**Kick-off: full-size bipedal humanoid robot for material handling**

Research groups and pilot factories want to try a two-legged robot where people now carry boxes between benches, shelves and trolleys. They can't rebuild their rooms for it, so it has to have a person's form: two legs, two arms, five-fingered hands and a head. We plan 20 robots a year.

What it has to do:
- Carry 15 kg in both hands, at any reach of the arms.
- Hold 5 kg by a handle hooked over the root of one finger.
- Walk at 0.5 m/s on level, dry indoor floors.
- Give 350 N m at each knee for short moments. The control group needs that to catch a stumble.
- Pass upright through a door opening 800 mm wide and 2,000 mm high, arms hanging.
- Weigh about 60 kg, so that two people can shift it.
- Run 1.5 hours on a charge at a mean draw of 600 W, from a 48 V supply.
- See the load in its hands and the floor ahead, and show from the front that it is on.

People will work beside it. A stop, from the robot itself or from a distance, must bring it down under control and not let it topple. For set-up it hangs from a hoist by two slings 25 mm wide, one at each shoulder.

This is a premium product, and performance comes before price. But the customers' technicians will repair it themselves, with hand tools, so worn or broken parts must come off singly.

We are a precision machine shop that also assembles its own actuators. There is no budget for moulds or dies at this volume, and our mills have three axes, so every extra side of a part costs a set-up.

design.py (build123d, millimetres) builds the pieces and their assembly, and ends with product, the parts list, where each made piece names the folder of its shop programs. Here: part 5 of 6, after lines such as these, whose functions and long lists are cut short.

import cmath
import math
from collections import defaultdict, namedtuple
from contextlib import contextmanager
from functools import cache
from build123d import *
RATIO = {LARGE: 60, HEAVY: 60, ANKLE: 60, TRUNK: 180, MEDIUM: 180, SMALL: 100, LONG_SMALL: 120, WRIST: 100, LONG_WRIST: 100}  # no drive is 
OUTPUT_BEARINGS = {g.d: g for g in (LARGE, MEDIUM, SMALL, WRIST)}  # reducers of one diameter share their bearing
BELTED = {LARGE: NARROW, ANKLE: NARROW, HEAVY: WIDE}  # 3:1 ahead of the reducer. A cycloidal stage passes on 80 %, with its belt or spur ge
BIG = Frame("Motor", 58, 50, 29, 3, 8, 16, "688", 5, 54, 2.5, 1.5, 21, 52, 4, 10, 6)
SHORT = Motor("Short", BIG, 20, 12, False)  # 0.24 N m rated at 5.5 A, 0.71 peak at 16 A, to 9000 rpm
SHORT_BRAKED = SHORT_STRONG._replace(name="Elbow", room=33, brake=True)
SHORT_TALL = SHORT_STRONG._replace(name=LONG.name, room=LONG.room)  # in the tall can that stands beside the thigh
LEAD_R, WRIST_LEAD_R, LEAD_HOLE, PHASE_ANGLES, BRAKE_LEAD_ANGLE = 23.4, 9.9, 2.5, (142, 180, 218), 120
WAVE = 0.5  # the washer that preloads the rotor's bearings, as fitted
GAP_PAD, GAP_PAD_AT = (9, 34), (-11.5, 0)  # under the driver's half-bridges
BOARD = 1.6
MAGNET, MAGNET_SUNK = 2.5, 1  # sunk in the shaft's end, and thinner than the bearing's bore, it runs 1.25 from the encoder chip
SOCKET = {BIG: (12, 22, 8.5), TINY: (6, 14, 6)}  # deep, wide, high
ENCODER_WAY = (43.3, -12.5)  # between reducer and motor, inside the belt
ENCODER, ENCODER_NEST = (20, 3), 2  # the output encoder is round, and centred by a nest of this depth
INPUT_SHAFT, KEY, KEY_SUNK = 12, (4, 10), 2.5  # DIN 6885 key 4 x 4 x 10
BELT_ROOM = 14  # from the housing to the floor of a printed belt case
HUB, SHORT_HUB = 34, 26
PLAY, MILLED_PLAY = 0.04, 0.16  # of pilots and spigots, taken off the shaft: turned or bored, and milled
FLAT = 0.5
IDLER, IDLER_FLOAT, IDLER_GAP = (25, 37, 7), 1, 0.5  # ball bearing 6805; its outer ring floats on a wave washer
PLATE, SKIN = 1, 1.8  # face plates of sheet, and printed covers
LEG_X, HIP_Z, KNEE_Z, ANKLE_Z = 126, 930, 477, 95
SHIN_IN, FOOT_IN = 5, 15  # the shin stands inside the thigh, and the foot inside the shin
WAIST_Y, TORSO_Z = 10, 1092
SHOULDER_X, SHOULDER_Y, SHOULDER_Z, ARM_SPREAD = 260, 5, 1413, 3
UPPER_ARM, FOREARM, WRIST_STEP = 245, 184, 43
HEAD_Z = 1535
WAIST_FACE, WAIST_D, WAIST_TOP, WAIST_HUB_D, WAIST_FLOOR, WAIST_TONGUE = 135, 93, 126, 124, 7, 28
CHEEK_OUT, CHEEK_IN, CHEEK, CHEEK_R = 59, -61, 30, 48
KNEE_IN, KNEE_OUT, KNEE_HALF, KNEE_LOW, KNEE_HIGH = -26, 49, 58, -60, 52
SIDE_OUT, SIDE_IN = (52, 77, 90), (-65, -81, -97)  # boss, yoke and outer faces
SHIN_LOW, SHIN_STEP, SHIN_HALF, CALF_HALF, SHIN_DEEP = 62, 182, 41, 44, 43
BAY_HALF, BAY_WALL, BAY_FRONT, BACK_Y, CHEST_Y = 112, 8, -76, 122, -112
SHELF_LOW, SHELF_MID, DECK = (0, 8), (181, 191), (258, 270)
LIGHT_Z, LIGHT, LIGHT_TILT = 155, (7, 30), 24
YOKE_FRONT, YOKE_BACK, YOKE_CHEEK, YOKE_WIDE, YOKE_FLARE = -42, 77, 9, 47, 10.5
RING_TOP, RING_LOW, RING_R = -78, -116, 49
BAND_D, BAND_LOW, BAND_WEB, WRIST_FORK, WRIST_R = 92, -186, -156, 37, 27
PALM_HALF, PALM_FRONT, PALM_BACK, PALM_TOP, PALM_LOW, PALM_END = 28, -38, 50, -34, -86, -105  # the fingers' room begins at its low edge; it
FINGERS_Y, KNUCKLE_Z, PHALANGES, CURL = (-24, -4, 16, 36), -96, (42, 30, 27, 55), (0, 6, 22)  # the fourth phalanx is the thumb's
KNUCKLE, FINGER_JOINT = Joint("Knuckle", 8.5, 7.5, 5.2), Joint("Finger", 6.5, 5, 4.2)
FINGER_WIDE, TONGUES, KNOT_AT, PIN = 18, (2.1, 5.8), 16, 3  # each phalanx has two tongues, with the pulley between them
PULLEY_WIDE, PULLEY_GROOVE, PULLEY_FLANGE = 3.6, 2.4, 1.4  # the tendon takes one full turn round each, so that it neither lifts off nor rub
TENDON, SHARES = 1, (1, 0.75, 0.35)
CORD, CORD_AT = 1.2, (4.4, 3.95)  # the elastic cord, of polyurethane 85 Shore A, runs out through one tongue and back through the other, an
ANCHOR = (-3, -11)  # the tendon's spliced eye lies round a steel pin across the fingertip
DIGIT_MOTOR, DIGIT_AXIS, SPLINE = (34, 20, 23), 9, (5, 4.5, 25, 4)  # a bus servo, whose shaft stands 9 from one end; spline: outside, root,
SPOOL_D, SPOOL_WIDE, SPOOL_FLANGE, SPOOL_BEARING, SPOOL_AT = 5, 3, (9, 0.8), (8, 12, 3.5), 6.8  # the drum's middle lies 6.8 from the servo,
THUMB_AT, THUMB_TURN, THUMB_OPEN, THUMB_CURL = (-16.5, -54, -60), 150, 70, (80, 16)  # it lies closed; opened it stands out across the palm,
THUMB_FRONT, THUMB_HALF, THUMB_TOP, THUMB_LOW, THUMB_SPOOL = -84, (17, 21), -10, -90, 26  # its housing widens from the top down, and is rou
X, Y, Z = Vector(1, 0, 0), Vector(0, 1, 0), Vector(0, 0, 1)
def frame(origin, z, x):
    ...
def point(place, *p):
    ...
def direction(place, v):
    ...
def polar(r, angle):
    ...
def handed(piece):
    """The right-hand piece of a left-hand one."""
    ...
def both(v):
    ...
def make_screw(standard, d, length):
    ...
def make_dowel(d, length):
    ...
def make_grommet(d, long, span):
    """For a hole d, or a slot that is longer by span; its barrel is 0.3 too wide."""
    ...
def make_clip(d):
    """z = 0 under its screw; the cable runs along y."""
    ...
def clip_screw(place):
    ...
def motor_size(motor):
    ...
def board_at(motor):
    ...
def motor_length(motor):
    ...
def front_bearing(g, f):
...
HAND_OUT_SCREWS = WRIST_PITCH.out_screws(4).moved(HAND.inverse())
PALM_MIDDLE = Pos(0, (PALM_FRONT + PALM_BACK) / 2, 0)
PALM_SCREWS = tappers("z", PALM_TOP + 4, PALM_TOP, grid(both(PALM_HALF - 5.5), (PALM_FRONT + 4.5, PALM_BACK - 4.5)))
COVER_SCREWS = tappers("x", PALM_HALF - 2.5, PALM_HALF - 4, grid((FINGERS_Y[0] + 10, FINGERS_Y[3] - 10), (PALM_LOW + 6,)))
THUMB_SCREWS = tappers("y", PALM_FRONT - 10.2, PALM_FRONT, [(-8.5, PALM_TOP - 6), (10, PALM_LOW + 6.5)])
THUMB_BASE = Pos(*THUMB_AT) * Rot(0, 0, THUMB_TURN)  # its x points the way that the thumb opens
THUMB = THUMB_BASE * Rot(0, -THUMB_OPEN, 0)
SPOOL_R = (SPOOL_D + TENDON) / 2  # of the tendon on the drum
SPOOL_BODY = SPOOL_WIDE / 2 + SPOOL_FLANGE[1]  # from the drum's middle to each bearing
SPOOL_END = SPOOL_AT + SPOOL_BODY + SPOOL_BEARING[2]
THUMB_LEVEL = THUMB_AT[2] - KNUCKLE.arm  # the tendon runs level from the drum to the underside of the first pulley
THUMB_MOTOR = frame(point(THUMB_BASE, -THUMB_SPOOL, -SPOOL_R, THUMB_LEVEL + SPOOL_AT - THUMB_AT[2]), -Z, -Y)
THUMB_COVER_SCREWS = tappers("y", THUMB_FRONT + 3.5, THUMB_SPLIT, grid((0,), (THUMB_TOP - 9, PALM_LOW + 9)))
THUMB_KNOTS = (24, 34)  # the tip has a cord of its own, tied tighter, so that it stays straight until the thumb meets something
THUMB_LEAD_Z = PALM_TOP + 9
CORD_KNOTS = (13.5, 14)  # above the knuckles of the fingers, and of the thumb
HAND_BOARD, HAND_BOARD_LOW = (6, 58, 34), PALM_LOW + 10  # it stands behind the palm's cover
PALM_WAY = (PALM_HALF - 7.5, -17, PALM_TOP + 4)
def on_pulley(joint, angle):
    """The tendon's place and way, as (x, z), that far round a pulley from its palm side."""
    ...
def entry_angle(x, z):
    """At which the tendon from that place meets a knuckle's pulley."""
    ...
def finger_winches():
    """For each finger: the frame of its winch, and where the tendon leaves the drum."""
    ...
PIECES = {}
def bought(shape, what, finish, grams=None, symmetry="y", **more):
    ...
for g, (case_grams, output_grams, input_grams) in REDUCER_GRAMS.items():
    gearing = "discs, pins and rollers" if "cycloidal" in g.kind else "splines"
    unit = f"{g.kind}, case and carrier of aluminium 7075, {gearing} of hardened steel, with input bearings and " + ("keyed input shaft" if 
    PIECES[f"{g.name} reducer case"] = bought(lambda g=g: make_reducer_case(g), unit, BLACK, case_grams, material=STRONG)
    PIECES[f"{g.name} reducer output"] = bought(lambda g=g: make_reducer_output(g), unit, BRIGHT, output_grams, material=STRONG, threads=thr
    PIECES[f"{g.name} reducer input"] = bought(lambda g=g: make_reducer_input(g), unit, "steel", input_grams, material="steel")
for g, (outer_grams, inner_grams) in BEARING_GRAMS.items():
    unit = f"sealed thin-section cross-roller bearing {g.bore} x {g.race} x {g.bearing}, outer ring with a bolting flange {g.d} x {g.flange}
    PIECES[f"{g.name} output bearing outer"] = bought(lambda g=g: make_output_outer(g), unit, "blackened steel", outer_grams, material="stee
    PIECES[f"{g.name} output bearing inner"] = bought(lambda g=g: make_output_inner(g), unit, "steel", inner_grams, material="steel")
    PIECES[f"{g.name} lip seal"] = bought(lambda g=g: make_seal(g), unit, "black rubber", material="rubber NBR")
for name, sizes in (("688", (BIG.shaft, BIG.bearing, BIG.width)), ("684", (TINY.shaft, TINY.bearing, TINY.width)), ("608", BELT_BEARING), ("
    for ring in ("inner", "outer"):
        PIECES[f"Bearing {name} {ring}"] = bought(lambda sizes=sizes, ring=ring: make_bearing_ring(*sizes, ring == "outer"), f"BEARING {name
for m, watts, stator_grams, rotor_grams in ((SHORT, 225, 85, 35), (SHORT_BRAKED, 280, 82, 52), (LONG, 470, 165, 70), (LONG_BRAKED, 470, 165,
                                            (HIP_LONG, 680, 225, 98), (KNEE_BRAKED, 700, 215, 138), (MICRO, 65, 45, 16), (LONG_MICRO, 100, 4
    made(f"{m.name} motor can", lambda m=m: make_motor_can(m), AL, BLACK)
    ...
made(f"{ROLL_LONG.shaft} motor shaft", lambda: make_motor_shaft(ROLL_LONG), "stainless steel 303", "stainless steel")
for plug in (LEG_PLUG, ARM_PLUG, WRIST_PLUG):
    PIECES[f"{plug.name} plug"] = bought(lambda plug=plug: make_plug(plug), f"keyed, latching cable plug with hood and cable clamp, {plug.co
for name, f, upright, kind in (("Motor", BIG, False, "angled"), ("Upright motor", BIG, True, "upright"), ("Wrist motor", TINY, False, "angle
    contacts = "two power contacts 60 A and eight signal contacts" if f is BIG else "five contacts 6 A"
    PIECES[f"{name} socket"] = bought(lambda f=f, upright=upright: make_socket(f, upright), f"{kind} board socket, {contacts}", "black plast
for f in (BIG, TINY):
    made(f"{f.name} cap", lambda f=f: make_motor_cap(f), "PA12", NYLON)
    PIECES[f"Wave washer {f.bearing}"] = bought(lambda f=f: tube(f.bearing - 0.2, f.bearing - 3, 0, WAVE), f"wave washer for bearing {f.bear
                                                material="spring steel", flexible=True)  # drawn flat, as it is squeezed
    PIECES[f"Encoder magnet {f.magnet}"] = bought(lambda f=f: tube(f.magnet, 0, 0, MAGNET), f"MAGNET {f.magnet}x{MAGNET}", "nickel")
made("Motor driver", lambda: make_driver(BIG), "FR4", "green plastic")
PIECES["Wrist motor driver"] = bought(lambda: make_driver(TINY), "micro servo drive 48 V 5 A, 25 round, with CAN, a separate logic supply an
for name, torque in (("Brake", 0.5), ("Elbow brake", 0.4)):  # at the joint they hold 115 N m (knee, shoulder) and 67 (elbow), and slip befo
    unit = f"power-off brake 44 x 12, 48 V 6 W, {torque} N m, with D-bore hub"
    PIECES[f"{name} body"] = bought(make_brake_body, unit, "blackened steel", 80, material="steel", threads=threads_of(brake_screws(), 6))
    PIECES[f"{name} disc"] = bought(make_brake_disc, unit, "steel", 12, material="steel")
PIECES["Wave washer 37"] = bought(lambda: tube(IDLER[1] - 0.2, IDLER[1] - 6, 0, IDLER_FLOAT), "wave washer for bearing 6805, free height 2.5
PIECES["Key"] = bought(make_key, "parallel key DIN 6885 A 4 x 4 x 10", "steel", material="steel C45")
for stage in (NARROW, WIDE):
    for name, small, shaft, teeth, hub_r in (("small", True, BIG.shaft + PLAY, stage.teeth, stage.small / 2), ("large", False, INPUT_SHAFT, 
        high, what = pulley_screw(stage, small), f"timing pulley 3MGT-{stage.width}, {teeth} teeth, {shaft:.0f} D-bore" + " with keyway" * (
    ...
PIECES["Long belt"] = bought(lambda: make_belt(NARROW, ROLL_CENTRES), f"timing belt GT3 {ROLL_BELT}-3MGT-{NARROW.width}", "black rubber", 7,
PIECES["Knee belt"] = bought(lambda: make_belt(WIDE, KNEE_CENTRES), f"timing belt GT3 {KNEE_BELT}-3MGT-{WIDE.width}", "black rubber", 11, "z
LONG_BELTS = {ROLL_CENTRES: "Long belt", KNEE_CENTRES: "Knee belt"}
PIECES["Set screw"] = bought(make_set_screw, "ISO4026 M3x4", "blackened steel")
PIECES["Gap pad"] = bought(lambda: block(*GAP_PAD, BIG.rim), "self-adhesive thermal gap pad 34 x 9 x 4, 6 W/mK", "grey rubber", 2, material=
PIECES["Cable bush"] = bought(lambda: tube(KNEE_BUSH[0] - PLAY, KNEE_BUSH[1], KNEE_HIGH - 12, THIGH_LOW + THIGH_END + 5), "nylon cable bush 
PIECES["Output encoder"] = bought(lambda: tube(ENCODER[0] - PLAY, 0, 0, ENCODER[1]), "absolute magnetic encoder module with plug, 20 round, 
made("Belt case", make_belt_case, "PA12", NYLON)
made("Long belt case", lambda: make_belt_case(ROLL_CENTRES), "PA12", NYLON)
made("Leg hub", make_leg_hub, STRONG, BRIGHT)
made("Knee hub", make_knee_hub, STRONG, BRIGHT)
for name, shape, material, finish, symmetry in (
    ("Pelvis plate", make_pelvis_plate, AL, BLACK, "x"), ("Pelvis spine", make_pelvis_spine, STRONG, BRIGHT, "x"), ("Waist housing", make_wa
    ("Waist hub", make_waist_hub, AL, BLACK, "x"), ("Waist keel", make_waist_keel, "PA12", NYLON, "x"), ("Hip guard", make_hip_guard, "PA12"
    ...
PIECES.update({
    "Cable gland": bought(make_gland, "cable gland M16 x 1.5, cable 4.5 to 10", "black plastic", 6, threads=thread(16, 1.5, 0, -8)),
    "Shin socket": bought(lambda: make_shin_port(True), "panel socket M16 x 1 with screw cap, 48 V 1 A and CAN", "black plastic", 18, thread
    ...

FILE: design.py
# ================================================================ Putting it together
class Robot:
    """Collects the copies, with their bodies, joins, joints, cables and order. Limbs are described on the left, and mirrored for the right.
    A joint's "after" moves the limbs that hang in its way aside, as the controller does."""

    def __init__(self):
        self.shapes, self.places, self.bodies = {}, defaultdict(list), defaultdict(list)
        self.joins, self.joints, self.couples, self.drives, self.cables, self.tools, self.order = [], [], [], [], [], [], []
        self.pieces, self.sockets, self.mirror, self.side, self.base = {}, {}, False, "", Location()

    def named(self, name):
        return name if name in ("pelvis", "torso", "head", "waist", "neck") else self.side + name

    def spot(self, p):
        p = point(self.base, Vector(p))
        return [round(-p.X if self.mirror else p.X, 4), round(p.Y, 4), round(p.Z, 4)]

    def way(self, v, axial=False):
        v = direction(self.base, v).normalized()
        signs = (1, 1, 1) if not self.mirror else (1, -1, -1) if axial else (-1, 1, 1)
        return [round(s * c, 6) for s, c in zip(signs, v)]

    def copy(self, name, body, place=Location()):
        shape, entry, symmetry = PIECES[name]
        if symmetry == "handed":
            name, shape = (name + " right", lambda left=shape: handed(left())) if self.mirror else (name + " left", shape)
            entry = {**entry, "folder": name.lower().replace(" ", "_")}
        if name not in self.shapes:
            self.shapes[name], self.pieces[name] = shape(), entry
        x, z = (Vector(self.way(direction(place, v))) * (-1 if self.mirror and symmetry == flipped else 1) for v, flipped in ((X, "x"), (Z, "z")))
        self.places[name].append(frame(self.spot(place.position), z, x))
        copy = f"{name}-{len(self.places[name])}"
        self.bodies[self.named(body)].append(copy)
        return copy

    def step(self, copies, way, travel=80):
        self.order.append({"put": copies, **({"from": self.way(way), "travel": travel} if way is not None and self.order else {})})

    def put(self, name, body, way, place=Location(), travel=80, **joins):
        copy = self.copy(name, body, place)
        self.step([copy], way, travel)
        self.joins += [[copy, other, kind] for kind, other in joins.items()]
        return copy

    def screw(self, body, *patterns, further=12):
        for s in patterns:
            PIECES.setdefault(s.name, bought(lambda s=s: make_screw(s.standard, s.size, s.length), f"{s.standard} {s.name.split()[-1]}", "zinc steel"))
            self.step([self.copy(s.name, body, Plane(p, z_dir=-s.way).location) for p in s.heads], -s.way, s.length + further)

    def dowel(self, body, pins, holder=None):
        """They are m6 in H7: driven into a holder, or only shut in."""
        PIECES.setdefault("Dowel " + pins.name, bought(lambda: make_dowel(pins.size, pins.below + pins.above), "ISO2338 " + pins.name, "steel"))
        copies = [self.copy("Dowel " + pins.name, body, Plane(Vector(p) - pins.way * pins.below, z_dir=pins.way).location) for p in pins.spots]
        self.step(copies, pins.way, pins.below + pins.above + 12 if holder else pins.below + 8)
        self.joins += [[copy, holder, "press"] for copy in copies if holder]

    def grommet(self, body, holder, place, d, long=3, span=0):
        name = f"Grommet {d}" + f"x{d + span}" * bool(span)
        PIECES.setdefault(name, bought(lambda: make_grommet(d, long, span), f"rubber grommet for {'a slot' if span else 'a hole'} of {name.split()[1]}", "black rubber", material="rubber EPDM"))
        self.put(name, body, direction(place, Z), place, 10, press=holder)

    def clip(self, body, place, d):
        PIECES.setdefault(f"Cable clip {d}", bought(lambda: make_clip(d), f"nylon P-clip for cable {d}", "black plastic", material="PA6"))
        self.put(f"Cable clip {d}", body, direction(place, Z), place, 15)
        self.screw(body, clip_screw(place))

    def port(self, name, body, place, wall):
        """A panel unit, and its nut behind the wall."""
        self.put(name, body, direction(place, Z), place, 30)
        self.put("Panel nut", body, direction(place, -Z), place * Pos(0, 0, -wall), 20)

    @contextmanager
    def group(self, name, way, travel=150):
        outer, self.order = self.order, []
        yield
        outer.append({"group": self.named(name), "steps": self.order})
        self.order = outer
        self.step(["@" + self.named(name)], way, travel)

    @contextmanager
    def at(self, place):
        outer, self.base = self.base, place
        yield
        self.base = outer

    def sides(self):
        for self.side, self.mirror in (("left ", False), ("right ", True)):
            yield
        self.side, self.mirror = "", False

    def hinge(self, name, on, moves, at, axis, **more):
        self.joints.append({"name": self.side + name, "type": "hinge", "on": self.named(on), "moves": self.named(moves), "at": self.spot(at), "axis": self.way(axis, True), **more})

    def arm_out(self):
        return {"after": {self.side + "shoulder roll": 15}}

    def stop_on(self, body, at, way):
        return [self.named(body), self.spot(at), self.way(way)]

    def cable(self, d, *through, finish="black rubber"):
        self.cables.append({"d": d, "finish": finish, "through": list(through)})

    def plug_in(self, name):
        body, _, place, plug, socket = self.sockets[self.named(name)]
        self.joins.append([self.put(f"{plug.name} plug", body, direction(place, Z), place, plug_nose(plug.frame)[0] + 2), socket, "snap"])

    def plug(self, name, off=0):
        """A cable's end in the plug of a drive, that far from the middle of its hood."""
        body, base, place, plug, _ = self.sockets[self.named(name)]
        return body, base * place, *(Vector(sum(hood(plug)) / 2, off, plug.long + z) for z in (0, 2))

    def run(self, d, *stretches, finish="black rubber"):
        """A cable through stretches of (body, place, points); it runs evenly on through each point."""
        spots = [(body, point(place, Vector(p))) for body, place, *points in stretches for p in points]
        chords = [(b - a) / (b - a).length ** 2 for (_, a), (_, b) in zip(spots, spots[1:])]  # their sum is the tangent of the arc through three points
        with self.at(Location()):
            self.cable(d, *(self.stop_on(body, p, u + v) for (body, p), u, v in zip(spots, chords[:1] + chords, chords + chords[-1:])), finish=finish)

    def bearing(self, name, housed, turning, place, way, travel=40):
        outer, inner = self.copy(f"Bearing {name} outer", housed, place), self.copy(f"Bearing {name} inner", turning, place)
        self.step([outer, inner], way, travel)
        return outer, inner

    def drive(self, name, drive, on, moves, axis, span, rated, peak, rpm, housing, rides=False, turn=0, plugged=True, **more):
        """Builds a joint into its housing: motor with driver, reducer, output bearing, and the belt stage if it has one.
        on carries the housing and moves the output; rides: the housing is the outer link; turn: the angle that the outer link stands at."""
        g, motor, f, place, m = drive.gear, drive.motor, drive.motor.frame, drive.place, drive.motor_place
        out, rear, rotor = direction(place, Z), direction(m, -Z), name + " rotor"
        fast, hand = name + " input" if g in BELTED else rotor, -1 if self.mirror else 1  # the driver is the same board on both sides
        size, turned = OUTPUT_BEARINGS[g.d].name, place * Rot(0, 0, turn + drive.turn)

        windings = m * Pos(0, 0, (SHORT.room - motor.room) * (motor is SHORT_TALL))  # at the far end of the tall can
        fixed, front = self.bearing(front_bearing(g, f)[0], on, rotor, m, rear)
        with self.group(name + " rotor", rear):
            shaft = self.put(f"{motor.shaft or motor.name} motor shaft", rotor, None, m)
            magnets = self.put(f"Rotor {motor_size(motor)}", rotor, rear, windings, glue=shaft)
            self.put(f"Encoder magnet {f.magnet}", rotor, rear, m * Pos(0, 0, shaft_end(motor) + MAGNET_SUNK - MAGNET), glue=shaft)
        with self.group(name + " stator", rear):
            can = self.put(f"{motor.name} motor can", on, None, m)
            self.put(f"Wave washer {f.bearing}", on, -rear, m * Pos(0, 0, -motor.room - f.width), 70)
            _, behind = self.bearing(f.bearing_name, on, rotor, m * Pos(0, 0, WAVE - motor.room - f.width), -rear, 70)
            if motor.brake:
                kind = "Elbow brake" if motor is SHORT_BRAKED else "Brake"
                brake = [self.copy(f"{kind} {n}", b, m * Pos(0, 0, -motor.room)) for n, b in (("body", on), ("disc", rotor))]
                self.step(brake, -rear)
                self.screw(on, brake_screws().moved(m * Pos(0, 0, -motor.room)))
            stator = self.put(f"Stator {motor_size(motor)}", on, -rear, windings, glue=can)
        self.joins += [[fixed, housing, "press"], [front, shaft, "press"], [behind, shaft, "press"]]  # the rear outer ring floats on its wave washer
        self.screw(on, tie_screws(motor).moved(m))
        if motor.wider and f is BIG:
            self.screw(on, clocking_screws(motor).moved(m))
        top = m * rim_place(motor)
        seat = top * Pos(socket_x(f), 0, BOARD)
        if f is BIG:
            self.put("Gap pad", on, rear, top * Pos(*GAP_PAD_AT, -f.rim), 20, glue=can)
        with self.group(name + " driver", rear, 30):
            board = self.put(f"{f.name} driver", on, None, top)
            socket = self.put("Upright motor socket" if drive.upright else f"{f.name} socket", on, rear, seat, 20, solder=board)
        self.put(f"{f.name} cap", on, rear, top, 30)
        self.screw(on, cap_screws(f).moved(top))
        self.sockets[self.side + name] = (on, self.base, seat * socket_mouth(f, drive.upright), drive.plug, socket)
        if plugged:
            self.plug_in(name)

        self.dowel(on, case_dowels(g).moved(place))
        parts = [self.copy(f"{g.name} reducer {n}", b, at) for n, b, at in (("case", on, place), ("output", moves, turned), ("input", fast, place * Rot(0, 0, drive.clock * (g not in BELTED))))]
        self.step(parts, out, 130)
        outer, inner, seal = (self.copy(f"{size} {n}", b, at) for n, b, at in (("output bearing outer", on, place), ("output bearing inner", moves, turned), ("lip seal", on, place)))
        self.step([outer, inner, seal], out, 110)
        self.joins.append([seal, outer, "press"])
        self.screw(on, case_screws(g).moved(place))

        self.hinge(name, *((moves, on) if rides else (on, moves)), place.position, axis, range=list(span), **more)
        self.hinge(name + " rotor", on, rotor, m.position, axis)
        self.couples.append({"follows": self.side + fast, "drive": self.side + name, "ratio": -RATIO[g], "between": [parts[2], parts[1]], "unit": True})
        self.drives.append({"joint": self.side + name, "by": [stator, magnets], "rated": rated, "peak": peak, "speed": rpm * 6, "brake": motor.brake})
        if g in BELTED:
            self.belt_stage(name, drive, housing, on, axis)
            self.put("Encoder magnet 6", moves, -out, drive.back_place * Pos(0, 0, 1 - BELTED[g].encoder), 20, glue=parts[1])

        winding, (x, y) = 0.5 - 2 * f.turns - motor.stack + (m.inverse() * windings).position.Z, polar(LEAD_R, hand * BRAKE_LEAD_ANGLE)
        leads = [(2 if f is BIG else 1.5, spot, winding, "red") for spot in phase_spots(f)] + [(1, (x, y), winding, "white")] * (f is BIG)
        for d, spot, start, colour in leads + [(1, (x, -y), 5 - motor.room, "blue")] * motor.brake:
            self.cable(d, *(self.stop_on(on, point(m, *spot, z), rear) for z in (start, -board_at(motor))), finish=colour + " plastic")
        if g in BELTED:  # the output encoder's lead, up through the housing, over the cap, and from behind into the plug's hood
            (x, y), over, at = ENCODER_WAY, g.floor - f.sink + motor_length(motor) + 1.5, self.base * drive.back_place
            floor, mouth = 0.5 - BELTED[g].encoder, -BELTED[g].pulley
            lead = (ENCODER[0] / 2 - 1, 0, floor), (x - 14, y + 3, floor), (x - 5, y + 1, floor), (x, y, mouth), (x, y, mouth + 5), (x, y, g.floor), (x, y, over - 14), (x, y, over - 7), (x + 1.3, y + 0.5, over - 2), (x + 6, y + 2.5, over + 0.2), (x + 14, y + 6, over)
            behind = socket_x(f) + (hood(drive.plug)[0] if drive.upright else SOCKET[f][0] / 2)
            self.run(1.6, (on, at, *lead), (on, self.base * top, (behind - 5, 0, f.cap + 1.5), (behind, 0, f.cap + 1.5)), finish="grey plastic")

    def belt_stage(self, name, drive, housing, on, axis):
        back_place, away, fast, rotor, roller = drive.back_place, direction(drive.place, -Z), name + " input", name + " rotor", name + " tensioner"
        stage, pulleys = BELTED[drive.gear], []
        low = back_place * Pos(0, 0, -1 - stage.pulley)
        self.put(staged(stage, "lead bush"), on, away, back_place * Pos(*ENCODER_WAY), 30, glue=housing)
        self.put("Key", fast, direction(low, -X), low * Pos(0, 0, stage.pulley / 2), 10)
        for size, body, place, flat in (("small", rotor, drive.motor_place * Pos(0, 0, stub(drive.motor) - stage.pulley), BIG.shaft / 2), ("large", fast, low, (INPUT_SHAFT - PLAY) / 2)):
            with self.group(body + " pulley", away, 30):
                pulleys.append(self.put(staged(stage, size + " pulley"), body, None, place))
                self.put("Set screw", body, direction(place, X), place * frame((flat - FLAT + 4, 0, pulley_screw(stage, size == "small")), X, Z), 35)
        belt = self.copy(LONG_BELTS.get(drive.centres, staged(stage, "belt")), on, low * Pos(0, 0, stage.pulley / 2))
        self.order.append({"put": [belt], "in_place": "wound"})  # the endless belt is laid in the small pulley and slid onto the large one
        self.step([self.copy(staged(stage, n), b, back_place * Pos(*stage.tensioner)) for n, b in (("tensioner stud", on), ("tensioner roller", roller))], away, 30)
        self.screw(on, tensioner_screw(stage).moved(back_place))
        self.hinge(fast, on, fast, drive.place.position, axis)
        self.hinge(roller, on, roller, point(back_place, *stage.tensioner, 0), axis)
        self.couples.append({"follows": self.side + rotor, "drive": self.side + fast, "between": pulleys, "belt": belt})

    def hub(self, name, body, drive):
        self.dowel(body, drive.out_dowels())
        self.put(name, body, direction(drive.place, Z), drive.place * Rot(0, 0, drive.turn))

    def belt_case(self, name, drive, body, pattern=None, dowels=None):
        """A printed case stands in the frame of its drive; a milled one, with its own screws and dowels, in the frame of its limb."""
        out = direction(drive.place, Z)
        self.dowel(body, dowels or drive.case_pins())
        with self.group(f"{name.lower()} on {body}", -out, 60):
            case = self.put(name, body, None, Location() if pattern else drive.back_place)
            self.put("Output encoder", body, out, drive.back_place * Pos(0, 0, -BELTED[drive.gear].encoder - ENCODER[1]), glue=case)
        self.screw(body, pattern or drive.case_screws(BELT_ROOM + 2))
        return case

    def idler(self, place, journal, body, cheek_body):
        """Presses the idler bearing on its journal; the cheek slides over it, and comes off by hand."""
        self.joins.append([self.bearing("6805", cheek_body, body, place * Pos(0, 0, 2), direction(place, Z))[1], journal, "press"])

    def idler_cheek(self, name, body, place):
        """The cheek over that idler, with the wave washer in its seat."""
        way = direction(place, Z)
        with self.group(name.lower(), way, 80):
            self.put(name, body, None)
            self.put("Wave washer 37", body, -way, place * Pos(0, 0, 2 + IDLER[2]), 30)

    def plates(self, name, body, pattern, x=0, sides=(1, -1)):
        """A face plate on the front (1) and on the back (-1), with its screws."""
        for side in sides:
            plate = self.put(name, body, -Y * side, Pos(x, side * (pattern.heads[0].Y + PLATE / 2), 0), 30)
            self.screw(body, flipped(pattern, side))
        return plate

    def all(self, name):
        return [place * self.shapes[name] for place in self.places[name]]


HIP, KNEE_CENTRE = Pos(LEG_X, 0, HIP_Z), Pos(LEG_X, 0, KNEE_Z)
ANKLE_CENTRE, FOOT = Pos(LEG_X - SHIN_IN, 0, ANKLE_Z), Pos(LEG_X - SHIN_IN - FOOT_IN, 0, ANKLE_Z)
PELVIS, TORSO, HEAD_PLACE = Pos(0, 0, HIP_Z), Pos(0, 0, TORSO_Z), Pos(0, 0, HEAD_Z)
ARM = TORSO * SHOULDER * Rot(0, -ARM_SPREAD, 0)
ELBOW_CENTRE = ARM * Pos(0, 0, -UPPER_ARM)
WRIST_CENTRE = ELBOW_CENTRE * Pos(0, 0, -FOREARM)
DIGITS = ("index", "middle", "ring", "little")


def build_pelvis(r):
    with r.at(PELVIS):
        plate = r.put("Pelvis plate", "pelvis", None)
    for _ in r.sides():
        with r.at(HIP):
            r.drive("hip roll", HIP_ROLL, "pelvis", "hip", -Y, (-15, 35), 100, 200, 40, plate, plugged=False, after={("left" if r.mirror else "right") + " hip roll": 20, r.side + "shoulder roll": 30})
            r.belt_case("Long belt case", HIP_ROLL, "pelvis")
            r.put("Hip guard", "pelvis", Y)
            r.screw("pelvis", GUARD_SCREWS)
            r.dowel("hip", HIP_ROLL.out_dowels())
            r.put("Hip fork", "hip", -Y)
            r.screw("hip", FORK_OUT_SCREWS)
    with r.at(PELVIS):
        r.put("Pelvis spine", "pelvis", -Y)
        r.screw("pelvis", SPINE_SCREWS)
        with r.group("waist", Z):
            housing = r.put("Waist housing", "pelvis", None)
            r.drive("waist", WAIST, "pelvis", "torso", Z, (-45, 45), 34, 100, 30, housing, after={side + " shoulder roll": 20 for side in ("left", "right")})
        r.screw("pelvis", WAIST_SCREWS, LUG_BLANKS)
        r.put("Inertial unit", "pelvis", Z, Pos(0, IMU_SCREWS.heads[0].Y, TONGUE_TOP))
        r.screw("pelvis", IMU_SCREWS)


def build_foot(r):
    with r.at(ANKLE_CENTRE):
        housing = r.put("Ankle housing", "shin", None)
        r.drive("ankle roll", ANKLE_ROLL, "shin", "ankle", Y, (-20, 20), 30, 60, 50, housing)
        r.belt_case("Belt case", ANKLE_ROLL, "shin")
        r.grommet("shin", housing, frame((0, SHIN_DEEP + 5, SHIN_WAY_Z), Y, X), 13)
        r.put("Ankle pod", "shin", -X, Pos(0, ANKLE_BACK, 0))
        r.screw("shin", POD_SCREWS, further=50)
        r.dowel("ankle", ANKLE_ROLL.out_dowels())
        r.put("Ankle saddle", "ankle", -Y)
        r.screw("ankle", SADDLE_OUT_SCREWS)
        with r.group("ankle barrel", -Z):
            barrel = r.put("Ankle barrel", "ankle", None, ANKLE_PITCH.place)
            r.drive("ankle pitch", ANKLE_PITCH, "ankle", "foot", X, (-40, 30), 70, 140, 50, barrel)
            cup = r.put("Ankle cup", "ankle", -X, ANKLE_IDLER)
            r.screw("ankle", ANKLE_CUP_SCREWS)
            r.idler(ANKLE_IDLER, cup, "ankle", "foot")
            r.grommet("ankle", cup, ANKLE_IDLER * ANKLE_CUP_WAY, CUP_WAY)
            r.dowel("ankle", SADDLE_DOWELS, barrel)
        r.screw("ankle", SADDLE_SCREWS)
        r.dowel("foot", ANKLE_PITCH.out_dowels())
    with r.at(FOOT):
        r.put("Foot outer cheek", "foot", X)
        r.screw("foot", FOOT_OUT_SCREWS.moved(Pos(FOOT_IN, 0, 0)))
        r.idler_cheek("Foot inner cheek", "foot", Pos(FOOT_IN, 0, 0) * ANKLE_IDLER)
        with r.group("foot", -Z):
            plate = r.put("Foot plate", "foot", None)
            r.put("Foot wedge", "foot", Z)
            r.screw("foot", WEDGE_SCREWS)
            r.put("Instep plate", "foot", direction(INSTEP, Z), INSTEP)
            r.screw("foot", INSTEP_SCREWS.moved(INSTEP))
        r.screw("foot", *FOOT_SCREWS)
        r.put("Sole", "foot", -Z, Pos(0, 0, -ANKLE_Z), glue=plate)


def build_thigh(r):
    housing = r.put("Knee housing", "thigh", None)
    r.drive("knee", KNEE, "thigh", "shin", X, (0, 120), 100, 350, 50, housing)
    r.hub("Knee hub", "shin", KNEE)
    case = r.belt_case("Knee belt case", KNEE, "thigh", KNEE_CASE_SCREWS, KNEE_CASE_DOWELS)
    r.idler(KNEE_IDLER, case, "thigh", "shin")
    r.put("Knee guard", "thigh", -Z)
    r.screw("thigh", KNEE_GUARD_SCREWS, further=30)
    r.put("Cable bush", "thigh", Z, Pos(KNEE_WAY, LOWER_Y, 0), 30, glue=housing)
    for y in both(LOWER_Y):
        r.put("Lower thigh block", "thigh", Z, Pos(0, y, 0))
    r.put("Thigh frame", "thigh", Z)
    r.screw("thigh", KNEE_BOLTS)
    with r.group("thigh yaw", Z):
        housing = r.put("Yaw housing", "thigh", None)
        r.drive("thigh yaw", THIGH_YAW, "thigh", "hip bracket", Z, (-40, 40), 50, 80, 40, housing, rides=True, after={r.side + "hip roll": 10, r.side + "shoulder roll": 15})
        r.belt_case("Belt case", THIGH_YAW, "thigh")
        for turn in TURNS:
            r.put("Upper thigh block", "thigh", direction(turn, -Y), turn)
            r.screw("thigh", BLOCK_SCREWS.moved(turn))
    r.screw("thigh", *(BLOCK_BOLTS.moved(turn) for turn in TURNS))
    r.put("Thigh pod", "thigh", -X)
    r.screw("thigh", THIGH_POD_SCREW)
    r.hub("Leg hub", "hip bracket", THIGH_YAW)
    for name, pattern in (("Lower thigh plate", THIGH_PLATE_SCREWS[0]), ("Upper thigh plate", THIGH_PLATE_SCREWS[1])):
        r.plates(name, "thigh", pattern)
    r.plates("Knee plate", "thigh", KNEE_PLATE_SCREWS, sides=(1,))
    plate = r.plates("Knee back plate", "thigh", KNEE_PLATE_SCREWS, sides=(-1,))
    r.grommet("thigh", plate, frame((KNEE_WAY, KNEE_HALF + PLATE, KNEE_SLOT[0]), Y, Z), 11, span=KNEE_SLOT[1])

def build_leg(r):
    build_foot(r)
    with r.at(ANKLE_CENTRE):
        r.put("Shin frame", "shin", -Y)
        r.screw("shin", *ANKLE_BOLTS)
        for name, way in (("Shin socket", -X), ("Shin vent", X)):
            r.port(name, "shin", frame(way * CALF_HALF + Z * SHIN_PORT_Z, way, Z), 2.5)
        r.plates("Shin plate", "shin", SHIN_PLATE_SCREWS[0], sides=(1,))
        r.plates("Calf plate", "shin", SHIN_PLATE_SCREWS[1])
    with r.at(KNEE_CENTRE):
        yoke = r.put("Knee yoke", "shin", Z)
        r.screw("shin", SHIN_BOLTS, *YOKE_BLANKS)
        r.grommet("shin", yoke, Pos(*YOKE_WAY), 11)
        with r.group("thigh", Z):
            build_thigh(r)
        r.dowel("shin", KNEE.out_dowels(SHORT_HUB))
        r.dowel("shin", YOKE_DOWELS)
        r.put("Knee outer side", "shin", X)
        r.screw("shin", KNEE_OUT_SCREWS, YOKE_SCREWS[0])
        r.idler_cheek("Knee inner side", "shin", KNEE_IDLER)
        r.screw("shin", YOKE_SCREWS[1])
        r.put("Knee outer lid", "shin", X, Pos(SIDE_OUT[2], 0, 0))
        r.put("Knee inner lid", "shin", -X, Pos(SIDE_IN[2] - PLATE, 0, 0))
        r.screw("shin", *SIDE_LID_SCREWS)
    with r.at(HIP):
        r.dowel("hip bracket", THIGH_YAW.out_dowels(HUB).moved(Pos(0, 0, KNEE_Z - HIP_Z)))
        bridge = r.put("Hip bridge", "hip bracket", Z)
        r.screw("hip bracket", YAW_OUT_SCREWS.moved(Pos(0, 0, KNEE_Z - HIP_Z)))
        with r.group("hip pitch", Z):
            housing = r.put("Hip housing", "hip", None)
            r.drive("hip pitch", HIP_PITCH, "hip", "hip bracket", -X, (-25, 110), 100, 250, 50, housing)
            r.hub("Knee hub", "hip bracket", HIP_PITCH)
            case = r.belt_case("Hip belt case", HIP_PITCH, "hip", HIP_CASE_SCREWS, HIP_CASE_DOWELS)
            r.idler(HIP_IDLER, case, "hip", "hip bracket")
            r.put("Hip plate", "hip", -Y)
            r.screw("hip", *HIP_PLATE_SCREWS, LUG_SCREW)
            r.clip("hip", HIP_CLIP, LEG_BUS)
        r.dowel("hip bracket", HIP_PITCH.out_dowels(SHORT_HUB))
        r.dowel("hip bracket", CHEEK_DOWELS, bridge)
        r.put("Hip outer cheek", "hip bracket", X)
        r.screw("hip bracket", HIP_OUT_SCREWS, CHEEK_SCREWS[0])
        r.idler_cheek("Hip inner cheek", "hip bracket", HIP_IDLER)
        r.screw("hip bracket", CHEEK_SCREWS[1])
        r.put("Hip disc", "hip bracket", X, frame((CHEEK_OUT + CHEEK, 0, 0), X, Z))
        r.put("Hip cap", "hip bracket", -X)
        r.screw("hip bracket", DISC_SCREW, CAP_SCREWS, *HIP_BLANKS)


def build_torso(r):
    with r.group("battery bay", Z):
        r.put("Low shelf", "torso", None)
        for _ in r.sides():
            r.put("Bay side", "torso", Z, Pos(BAY_X, 0, 0))
        r.screw("torso", BAY_LOW_SCREWS)
    r.screw("torso", WAIST_RIM.moved(Pos(0, 0, HIP_Z - TORSO_Z)))
    r.put("Fan mount", "torso", Z, travel=200)
    r.screw("torso", FAN_MOUNT_SCREWS)
    r.put("Fan", "torso", direction(BELLY, Z), BELLY * Pos(0, FAN_Y, SKIN + 10), 200)
    r.screw("torso", FAN_SCREWS.moved(BELLY))
    r.put("Battery", "torso", Y, travel=200)
    r.screw("torso", BATTERY_SCREWS)
    with r.group("chest frame", Z):
        r.put("Mid shelf", "torso", None)
        for _ in r.sides():
            r.put("Hoop side", "torso", Z)
        r.screw("torso", SIDE_SCREWS)
    r.screw("torso", BAY_HIGH_SCREWS)
    r.put("Computer", "torso", Z, Pos(*COMPUTER_AT, SHELF_MID[1]), 260)
    r.screw("torso", COMPUTER_SCREWS)
    r.step([r.copy("Board spacer", "torso", Pos(p.X, p.Y, SHELF_MID[1])) for p in POWER_SCREWS.heads], Z, 260)
    r.put("Power board", "torso", Z, Pos(*POWER_AT, SHELF_MID[1] + STANDOFF), 260)
    r.screw("torso", POWER_SCREWS)
    with r.group("deck", Z, 260):
        deck = r.put("Deck", "torso", None)
        r.drive("neck", NECK, "torso", "head", Z, (-70, 70), 5, 15, 30, deck)
        for name, x in (("Contactor", DECK_UNITS_X), ("Radio stop", -DECK_UNITS_X)):
            r.put(name, "torso", Z, Pos(x, sum(p.Y for p in DECK_UNIT_SCREWS.heads) / 4, DECK[1]))
        for name, y in (("Safety relay", RELAY_Y), ("Braking resistor", RESISTOR_Y)):
            r.put(name, "torso", Z, Pos(0, y, DECK[1]))
        r.screw("torso", DECK_UNIT_SCREWS, RELAY_SCREWS, RESISTOR_SCREWS)
        for spot in DECK_WAYS:
            r.grommet("torso", deck, Pos(*spot, DECK[1]), 20)
    r.screw("torso", DECK_SCREWS, across(DECK_SCREWS))


def build_covers(r):
    for _ in r.sides():
        r.put("Flank", "torso", X, travel=120)
        r.screw("torso", FLANK_SCREWS)
    r.put("Chest plate", "torso", -Y)
    r.screw("torso", *CHEST_SCREWS, BELLY_SCREWS.moved(BELLY))
    with r.group("back", Y):
        r.put("Back cover", "torso", None, Pos(0, BACK_Y, 0))
        stop = frame((STOP_AT[0], BACK_Y + PLATE, STOP_AT[1]), Y, X)
        r.put("Stop button", "torso", Y, stop)
        r.put("Stop button nut", "torso", -Y, stop)
        for name, (x, z) in (("On switch", SWITCH_AT), ("Charging socket", CHARGE_AT)):
            r.port(name, "torso", frame((x, BACK_Y + PLATE, z), Y, X), PLATE)
    r.screw("torso", *BACK_SCREWS)


def build_head(r):
    with r.at(HEAD_PLACE * NECK_IN):
        r.dowel("head", NECK_OUTPUT.out_dowels())
        r.put("Neck base", "head", Z)
        r.screw("head", NECK_OUT_SCREWS)
        r.put("Neck", "head", Z)
        r.screw("head", NECK_LOW_SCREWS)
    with r.at(HEAD_PLACE):
        r.put("Rear head shell", "head", Z)
        with r.group("head frame", -Y):
            r.put("Head frame", "head", None)
            r.put("Camera", "head", direction(CAMERA_PLACE, -Y), CAMERA_PLACE)
            r.screw("head", CAMERA_SCREWS.moved(CAMERA_PLACE))
            r.put("Light board", "head", direction(LIGHT_PLACE, -Y), LIGHT_PLACE * frame((0, LIGHT_Y, LIGHT_Z), -Y, X))
            r.screw("head", LIGHT_SCREWS.moved(LIGHT_PLACE))
        r.screw("head", NECK_HIGH_SCREWS.moved(NECK_IN))
        with r.group("face", -Y, 200):
            face = r.put("Face shell", "head", None)
            r.put("Visor", "head", direction(CAMERA_PLACE, -Y), glue=face)
            r.put("Light guide", "head", direction(LIGHT_PLACE, -Y), LIGHT_PLACE * Pos(0, LIGHT_FACE + 8, 0), glue=face)
        r.screw("head", *HEAD_SCREWS)


def build_digit(r, name, knuckle, parts, curls, shares, holder, winch, drum):
    """Phalanges on pins that are pressed into their forks, a servo with its spool, the tendon that closes them and the elastic cord that opens them.
    The tendon touches only its drum, the pulley on each pin and its anchor. It pulls 300 N where the servo is held to 0.9 N m, and holds 5 kg at 45 mm from the knuckle."""
    at, body, tendon, spool, axis, lane = knuckle, "hand", [], name + " spool", direction(winch, Z), (TENDON + 0.1) / 2
    cord = lambda body, at, *zs: [[r.stop_on(body, point(at, CORD_AT[0], y, -z), direction(at, -Z)) for y in both(CORD_AT[1])] for z in zs]
    cords = [cord("hand", knuckle, -CORD_KNOTS[name == "thumb"], -KNUCKLE.tongue - 2.5)]
    with r.group(name + " winch", direction(winch, X), 60):
        drum_copy = r.put("Spool", spool, None, winch)
        for way, z in ((axis, SPOOL_AT + SPOOL_BODY), (-axis, 2 * SPOOL_AT - SPOOL_END)):
            r.joins.append([r.bearing("MR128", "hand", spool, winch * Pos(0, 0, z), way, 10)[1], drum_copy, "press"])
        motor, shaft = r.copy("Digit motor", "hand", winch), r.copy("Digit motor shaft", spool, winch)
        r.step([motor, shaft], -axis, 15)
    r.hinge(spool, "hand", spool, winch.position, axis)
    source, joints = point(knuckle.inverse(), drum), [KNUCKLE] + [FINGER_JOINT] * (len(parts) - 1)
    for k, (part, curl, share, joint) in enumerate(zip(parts, curls, shares, joints)):
        link, before, at, tip = f"{name} {k + 1}", at, at * Rot(0, curl, 0), part == 2
        with r.group(link, direction(at, -Z), 30):
            copy = r.put(("Near phalanx", "Middle phalanx", "Fingertip", "Thumb phalanx")[part], link, None, at)
            r.put(f"{joint.name} pulley", link + " pulley", direction(at, Z), at * frame((0, -PULLEY_WIDE / 2, 0), Y, X), 25)  # it runs free on the pin, greased
            if tip:
                r.put("Finger pin", link, direction(at, Y), at * frame((ANCHOR[0], -FINGER_WIDE / 2, ANCHOR[1]), Y, X), 25, press=copy)
        if k or name == "thumb":
            r.put("Finger pin", body, direction(at, Y), at * frame((0, -FINGER_WIDE / 2, 0), Y, X), 25, press=holder)
        r.hinge(link, body, link, at.position, direction(at, Y), range=[-curl * (name == "thumb"), 90 - curl], **({} if k else r.arm_out()))
        r.hinge(link + " pulley", body, link + " pulley", at.position, direction(at, Y))
        if k:
            r.couples.append({"follows": r.side + link, "drive": r.side + name + " 1", "ratio": share, "cable": True})
        first = 0 if k else entry_angle(source.X, source.Z)
        for on, place, angle, across_at in ((body, before, first, -1), (body, before, 65, -0.6), (body, before, 130, 0), (link, at, 235, 0), (link, at, 298, 0.6), (link, at, 360, 1)):
            (x, z), (u, w) = on_pulley(joint, angle)
            tendon.append(r.stop_on(on, point(place, x, lane * across_at * (-1) ** k, z), direction(place, (u, 0, w))))
        eye = [r.stop_on(link, point(at, ANCHOR[0] + x, 0, ANCHOR[1] + z), direction(at, (-z, 0, x))) for x, z in (polar((PIN + TENDON) / 2, a) for a in (180, 270, 0, 60))]
        tendon += eye * tip
        end = KNOT_AT if tip else PHALANGES[part] - FINGER_JOINT.tongue - 2.5
        cords[-1] += cord(link, at, 1 - joint.tongue, joint.r + 2, THUMB_KNOTS[0] if part == 3 else end)
        cords += [cord(link, at, THUMB_KNOTS[1], end)] * (part == 3)
        at, body, holder = at * Pos(0, 0, -PHALANGES[part]), link, copy
    r.couples.append({"follows": r.side + spool, "drive": r.side + name + " 1", "ratio": round(sum(joint.arm * share for joint, share in zip(joints, shares)) / SPOOL_R, 2), "cable": True})
    r.drives.append({"joint": r.side + name + " 1", "by": [motor, shaft], "rated": 1.1, "peak": 2.25, "speed": 90})
    r.cable(TENDON, [r.named(spool), r.spot(drum), tendon[0][2]], *tendon, finish="white plastic")
    for stops in cords:
        for strand in zip(*stops):
            r.cable(CORD, *strand)


def build_hand(r):
    with r.group("hand", Y, 100):
        palm = r.put("Palm", "hand", None, PALM_MIDDLE)
        for name, y, winch in zip(DIGITS, FINGERS_Y, finger_winches()):
            build_digit(r, name, Pos(0, y, KNUCKLE_Z), (0, 1, 2), CURL, SHARES, palm, *winch)
        r.put("Knuckle pin", "hand", Y, frame((0, PALM_FRONT + 1, KNUCKLE_Z), Y, X), 100, press=palm)
        r.put("Hand controller", "hand", Z, PALM_MIDDLE * Pos(PALM_HALF - 4.1 - HAND_BOARD[0] / 2, 0, HAND_BOARD_LOW), 50, glue=palm)
        r.put("Palm cover", "hand", X, PALM_MIDDLE)
        r.screw("hand", COVER_SCREWS)
        r.put("Winch keeper", "hand", Z, PALM_MIDDLE, 30)
        bracket = r.put("Palm bracket", "hand", Z)
        r.screw("hand", PALM_SCREWS)
        r.grommet("hand", bracket, Pos(*PALM_WAY), 9)
    r.screw("hand", HAND_OUT_SCREWS)
    with r.group("thumb", -Y):
        housing = r.put("Thumb housing", "hand", None)
        drum = point(THUMB_BASE, -THUMB_SPOOL, 0, THUMB_LEVEL - THUMB_AT[2])
        build_digit(r, "thumb", THUMB, (3, 2), THUMB_CURL, (1, THUMB_CURL[1] / THUMB_CURL[0]), housing, THUMB_MOTOR, drum)
    r.screw("hand", THUMB_SCREWS, further=30)
    r.put("Thumb cover", "hand", -Y, travel=30)
    r.screw("hand", THUMB_COVER_SCREWS)
    r.tools.append({"on": palm, "at": r.spot((-PALM_HALF, 6, KNUCKLE_Z + 20)), "payload_kg": 7.5})


def build_forearm(r):
    housing = r.put("Forearm", "forearm", None)
    r.drive("forearm roll", FOREARM_ROLL, "forearm", "wrist band", Z, (-90, 90), 10, 20, 60, housing, **r.arm_out())
    r.plates("Forearm plate", "forearm", FOREARM_PLATE_SCREWS)
    r.put("Forearm cap", "forearm", Z)
    r.screw("forearm", FOREARM_BOSS)
    r.dowel("wrist band", FOREARM_ROLL.out_dowels())
    band = r.put("Wrist band", "wrist band", -Z)
    r.screw("wrist band", BAND_OUT_SCREWS)
    r.grommet("wrist band", band, frame((0, BAND_D / 2, BAND_LOW + 10), Y, X), 9)
    with r.at(WRIST_CENTRE):
        with r.group("wrist", -Z):
            housing = r.put("Wrist block", "wrist", None)
            r.drive("wrist deviation", DEVIATION, "wrist", "wrist band", X, (-25, 25), 11.5, 20, 60, housing, rides=True)
            r.drive("wrist pitch", WRIST_PITCH, "wrist", "hand", Y, (-60, 60), 7, 20, 60, housing, **r.arm_out())
        r.dowel("wrist band", DEVIATION.out_dowels())
        r.put("Wrist fork", "wrist band", X)
        r.screw("wrist band", FORK_PLATE_SCREWS.moved(Pos(0, 0, FOREARM)), WRIST_OUT_SCREWS)
        r.put("Wrist guard", "wrist band", -X, TURNS[1], 40)
        r.screw("wrist band", FORK_PLATE_SCREWS.moved(TURNS[1] * Pos(0, 0, FOREARM)))
        r.dowel("hand", WRIST_PITCH.out_dowels())
    with r.at(WRIST_CENTRE * HAND):
        build_hand(r)


def build_arm(r):
    with r.at(TORSO * SHOULDER):
        r.dowel("shoulder", SHOULDER_PITCH.out_dowels())
        stem = r.put("Shoulder stem", "shoulder", X)
        r.screw("shoulder", STEM_SCREWS, further=110)
        r.drive("shoulder roll", SHOULDER_ROLL, "shoulder", "shoulder yoke", -Y, (-5 - ARM_SPREAD, 120 - ARM_SPREAD), 70, 90, 30, stem, turn=ARM_SPREAD, plugged=False, after={r.side + "shoulder pitch": 45})
        cup = r.put("Shoulder cup", "shoulder", Y, SHOULDER_IDLER)
        r.screw("shoulder", SHOULDER_CUP_SCREWS)
        r.idler(SHOULDER_IDLER, cup, "shoulder", "shoulder yoke")
        r.plug_in("shoulder roll")
    with r.at(ARM):
        with r.group("arm", -Y, 200):
            barrel = r.put("Arm barrel", "shoulder yoke", None, ARM_YAW.place)
            r.drive("arm yaw", ARM_YAW, "shoulder yoke", "upper arm", Z, (-90, 90), 32, 40, 40, barrel, **r.arm_out())
            with r.group("shoulder ring", Z):
                ring = r.put("Shoulder ring", "shoulder yoke", None)
                r.dowel("shoulder yoke", SHOULDER_ROLL.out_dowels().reversed(), ring)
            r.screw("shoulder yoke", BARREL_SCREWS)
            r.grommet("shoulder yoke", ring, Pos(*RING_WAY), 9)
            r.dowel("upper arm", ARM_YAW.out_dowels())
            r.put("Collar", "upper arm", -Z, ARM_YAW.place)
            r.screw("upper arm", COLLAR_OUT_SCREWS)
            with r.at(ELBOW_CENTRE):
                housing = r.put("Elbow block", "upper arm", -Z)
                r.screw("upper arm", COLLAR_SCREWS)
                r.drive("elbow", ELBOW, "upper arm", "forearm", -X, (0, 125), 32, 60, 40, housing)
                r.hub("Elbow hub", "forearm", ELBOW)
                r.plates("Elbow plate", "upper arm", ELBOW_PLATE_SCREWS)
                with r.group("forearm", -Z):
                    build_forearm(r)
                r.dowel("forearm", ELBOW.out_dowels(ELBOW_HUB))
                r.put("Elbow link", "forearm", X)
                r.screw("forearm", ELBOW_OUT_SCREWS, LINK_SCREWS)
        r.screw("shoulder yoke", ROLL_OUT_SCREWS, STRAP_BLANK)
        r.put("Yoke cap", "shoulder yoke", -Y, Pos(0, YOKE_FRONT - YOKE_CHEEK, 0), 30)
        r.screw("shoulder yoke", YOKE_CAP_SCREW)
        r.idler_cheek("Yoke back", "shoulder yoke", SHOULDER_IDLER)
        r.screw("shoulder yoke", RING_SCREWS)

def build():
    r = Robot()
    build_pelvis(r)
    for _ in r.sides():
        with r.at(HIP):
            with r.group("leg", -Y, 400):
                build_leg(r)
            for pins in FORK_DOWELS:
                r.dowel("hip", pins, f"Hip fork-{1 + r.mirror}")
            r.screw("hip", *FORK_SCREWS)
            r.plug_in("hip roll")
    with r.at(PELVIS):
        r.put("Waist keel", "pelvis", -Y)
        r.screw("pelvis", KEEL_SCREWS)
        r.dowel("torso", WAIST.out_dowels())
        r.put("Waist hub", "torso", Z, Pos(0, WAIST_Y, 0))
        r.screw("torso", WAIST.out_screws(WAIST_FLOOR)._replace(bite=2))
        for _ in r.sides():
            r.put("Cable gland", "torso", X, frame((WAIST_HUB_D / 2, WAIST_Y, GLAND_Z), X, Z))
    with r.at(TORSO):
        build_torso(r)
    for _ in r.sides():
        with r.at(TORSO * SHOULDER):
            with r.group("shoulder", X):
                housing = r.put("Shoulder housing", "torso", None)
                r.drive("shoulder pitch", SHOULDER_PITCH, "torso", "shoulder", -X, (-50, 170), 70, 90, 30, housing, plugged=False)
                r.clip("torso", SHOULDER_CLIP, ARM_BUS)
            r.screw("torso", PITCH_BOX_SCREWS, further=70)
        with r.at(TORSO):
            r.put("Shoulder drum", "torso", -X, DRUM_PLACE, 60)
            r.screw("torso", DRUM_SCREWS, further=45)
        with r.at(TORSO * SHOULDER):
            r.plug_in("shoulder pitch")
    with r.at(TORSO):
        build_covers(r)
    for _ in r.sides():
        build_arm(r)
    build_head(r)
    wire(r)
    return r


LEG_BUS, ARM_BUS, WRIST_BUS, POWER_LEAD, SIGNAL, SERVO_LEAD = 8, 5, 3.5, 6, 3, 1.2
BRANCHED = (-7.2, 1.2, 8.6)  # the three ways in a leg plug that has a branch


def back_along(stretch):
    return (*stretch[:2], *reversed(stretch[2:]))


def terminal(name, *highs, off=0):
    """From the top of a socket on the power board, straight up to the end of its plug."""
    (x, y), highs = TERMINALS[name], highs or (10,)
    return "torso", TORSO, *((x + POWER_AT[0] + off, y + POWER_AT[1], SHELF_MID[1] + STANDOFF + BOARD + z) for z in (*highs, highs[-1] + 2))


def chain(r, d, start, end, ways, *stretches):
    """From the plug of one drive to that of the next; ways: how far it lies from the middle of each hood."""
    r.run(d, r.plug(start, ways[0]), *stretches, back_along(r.plug(end, ways[1])))


def wire_leg(r):  # the loop at the waist has slack for the torso's whole range
    way, (first, second, _) = LEG_BUS / 2 + 0.2, BRANCHED
    r.run(LEG_BUS, terminal("left leg", 21, 26),
          ("torso", TORSO, (40, 80, 247), (40, 60, 254), (38, 39, 244), (37, 28, 223), (36, 22, 193), (34, 2, 171), (28, -22, 154), (23, -32, 128), (22, -30, 44), (20, -30, 16), (21, -19, -2), (32, 0, -11),
           (51, WAIST_Y, -11), (72, WAIST_Y, -11), (80, WAIST_Y, -11)),
          ("pelvis", PELVIS, (96, 4, 151), (120, -22, 148), (136, -28, 144), (163, -15, 137), (167, 11, 135), (147, 38, 132), (130, 53, 118)), back_along(r.plug("hip roll", second)))
    chain(r, LEG_BUS, "hip roll", "hip pitch", (first, -way), ("hip", HIP, (18, 50, 116), (26, 43, 123), (43, 27, 139), (54, 1, 143), (52, -26, 126)))
    chain(r, LEG_BUS, "hip pitch", "thigh yaw", (way, -way), ("hip", HIP, (51, -13, 124), (54, 12, 130), (57, 40, 110), (55, 51, 90), (45, 54, 66), (26, 45, 52), (2, 39, 50), (-6, 39, 50), (-28, 41, 50), (-52, 66, 49), (-67, 97, 25)),
          ("hip bracket", HIP, (-74, 115, -20), (-76, 119, -70), (-76, 111, -118)), ("thigh", HIP, (-76, 77, -140)))
    chain(r, LEG_BUS, "thigh yaw", "knee", (way, -way),
          ("thigh", KNEE_CENTRE, (-68, 61, 308), (-67, 74, 287), (-63, 63, 251), (-57, 42, 224), (-44, 23, 213), (-26, 9, 201), (-6, 1, 175), (22, -6, 160), (41, -5, 142)))
    x, y, z = YOKE_WAY
    chain(r, LEG_BUS, "knee", "ankle roll", (way, first),
          ("thigh", KNEE_CENTRE, (39, 3, 150), (33, 0, 159), (14, 6, 176), (3, 31, 179), (12, 53, 164), (22, 56, 152), (KNEE_WAY, LOWER_Y, 120), (KNEE_WAY, LOWER_Y, 112), (KNEE_WAY, LOWER_Y, 40), (KNEE_WAY, LOWER_Y, 28), (32, 50, 2), (34, 65, -19), (31, 77, -42)),
          ("shin", KNEE_CENTRE, (18, 73, -65), (5, 56, -74), (-2, 33, -77), (-5, 15, -88), (x, y, z + 2), (x, y, z - 4), (-5, 9, -145)),
          ("shin", ANKLE_CENTRE, (6, 9, 189), (7, -1, 146), (7, -4, 117), (8, 7, 98)))
    x, y, _ = (ANKLE_IDLER * ANKLE_CUP_WAY).position
    chain(r, LEG_BUS, "ankle roll", "ankle pitch", (second, 0),
          ("shin", ANKLE_CENTRE, (-1, 6, 98), (-2, -6, 118), (-3, -2, 143), (-2, 17, 162), (0, SHIN_DEEP, SHIN_WAY_Z), (0, SHIN_DEEP + 7, SHIN_WAY_Z), (-6, 72, 158), (-21, 90, 131), (-32, 109, 100), (-40, 120, 71), (-53, 116, 54), (-64, 102, 44), (-69, 88, 36)),
          ("ankle", ANKLE_CENTRE, (-73, 72, 15), (-73, 57, 3), (x, y + 2, 0), (x, y - 4, 0), (-78, 7, 0), (-77, 1, 0)))
    r.run(SIGNAL, ("shin", ANKLE_CENTRE, (7 - CALF_HALF, 0, SHIN_PORT_Z), (9 - CALF_HALF, 0, SHIN_PORT_Z), (-24, -2, 211), (-13, -8, 198), (-11, -10, 175), (-11, -8, 120), (-10, 2, 98), (-9, 14, 92)), back_along(r.plug("ankle roll", BRANCHED[2])))


def wire_arm(r):
    shoulder, way = TORSO * SHOULDER, ARM_BUS / 2 + 0.1
    r.run(ARM_BUS, terminal("left arm", 10, 18), ("torso", TORSO, (68, 85, 234), (92, 76, 244), (106, 72, 253), (111, 70, 268), (112, 73, 292), (103, 69, 314), (93, 59, 319)), back_along(r.plug("shoulder pitch", -way)))
    chain(r, ARM_BUS, "shoulder pitch", "shoulder roll", (way, -way),
          ("torso", shoulder, (-167, 58, 6), (-152, 80, 8), (-130, 92, -3), (-112, 82, -22), (-107, 60, -32), (-100, 50, -34), (-89, 44.5, -35.5), (-81, 44.5, -35.5), (-65, 45, -39)),
          ("shoulder", shoulder, (-53, 60, -60), (-56, 84, -66), (-58, 104, -46), (-60, 100, -17), (-63, 82, -3), (-56, 70, 2)))
    chain(r, ARM_BUS, "shoulder roll", "arm yaw", (way, way), ("shoulder", shoulder, (-57, 63, -11), (-62, 58, -32)),
          ("shoulder yoke", ARM, (-62, 53, -58), (-62, 34, -75), (-56, 13, -67), (-39, 9, -49), (-19, 13, -44), (-9, 15, -48)))
    x, y, z = RING_WAY
    chain(r, ARM_BUS, "arm yaw", "elbow", (-way, way), ("shoulder yoke", ARM, (3, 24, -49), (3, 37, -45), (2, 51, -54), (x, y, z + 3), (x, y, z - 5), (0, 55, RING_LOW), (3, 62, -142)),
          ("upper arm", ARM, (12, 80, -168), (6, 98, -200), (-22, 104, -224), (-54, 92, -237), (-76, 64, -242)))
    chain(r, ARM_BUS, "elbow", "forearm roll", (-way, -way), ("upper arm", ELBOW_CENTRE, (-79, 62, -6), (-70, 95, -18), (-48, 121, -38)), ("forearm", ELBOW_CENTRE, (-19, 126, -66), (-6, 98, -80), (-3, 64, -76)))
    thin, z = WRIST_BUS / 2 + 0.1, BAND_LOW + 10
    chain(r, WRIST_BUS, "forearm roll", "wrist deviation", (way, thin), ("forearm", ELBOW_CENTRE, (4, 53, -79), (5, 68, -92)),
          ("wrist band", ELBOW_CENTRE, (5, 84, -114), (4, 92, -146), (2, 82, -171), (0, 62, -177), (0, BAND_D / 2 + 2, z), (0, BAND_D / 2 - 4, z)),
          ("wrist", WRIST_CENTRE, (-7, 31, 8), (-21, 27, 4), (-33, 28, -11), (-37, 26, -26), (-38, 18, -33), (-38, 6, -31)))
    chain(r, WRIST_BUS, "wrist deviation", "wrist pitch", (-thin, thin), ("wrist", WRIST_CENTRE, (-36, -6, -32), (-35, -17, -37), (-31, -26, -40)))
    hand, (x, y, z), top = WRIST_CENTRE * HAND, PALM_WAY, HAND_BOARD_LOW + HAND_BOARD[2]
    r.run(WRIST_BUS, r.plug("wrist pitch", -thin), ("wrist", hand, (-32, -31, 4), (-33, -31, 13), (-26, -32, 21)),  # the loop over the pitch axis has slack for 60 degrees each way
          ("hand", hand, (-6, -30, 23), (19, -26, 16), (23, -24, 4), (19, -23, -15), (x, y + 1, z + 2), (x, y + 1, top)))
    for winch, _ in finger_winches():  # flat leads of three cores, from the back of each servo, under the keeper
        a = point(winch, DIGIT_AXIS, 0, 2 - DIGIT_MOTOR[2])
        b = Vector(x, min(max(a.Y, PALM_MIDDLE.position.Y - HAND_BOARD[1] / 2 + 2), PALM_MIDDLE.position.Y + HAND_BOARD[1] / 2 - 2), a.Z)
        arch = [((b - a).normalized() * (4 - u), Z * v) for u, v in (*(polar(4, angle) for angle in (0, 45, 90)), (-1, 4))]
        r.run(SERVO_LEAD, ("hand", hand, *(a + u + v for u, v in arch), *(b - u + v for u, v in reversed(arch)), (b.X, b.Y, top)), finish="red plastic")
    a = point(THUMB_MOTOR, DIGIT_AXIS - 4, 0, -DIGIT_MOTOR[2])
    r.run(SERVO_LEAD, ("hand", hand, a, a + Z * 2, (a.X, -66, -29), (a.X, -58, -25), (a.X, PALM_FRONT - 2, THUMB_LEAD_Z), (a.X, PALM_FRONT + 1, THUMB_LEAD_Z), (9, -28, -24), (16, -22, -22), (20, -19, -25), (x, y - 2, z + 1), (x, y - 2, top)), finish="red plastic")
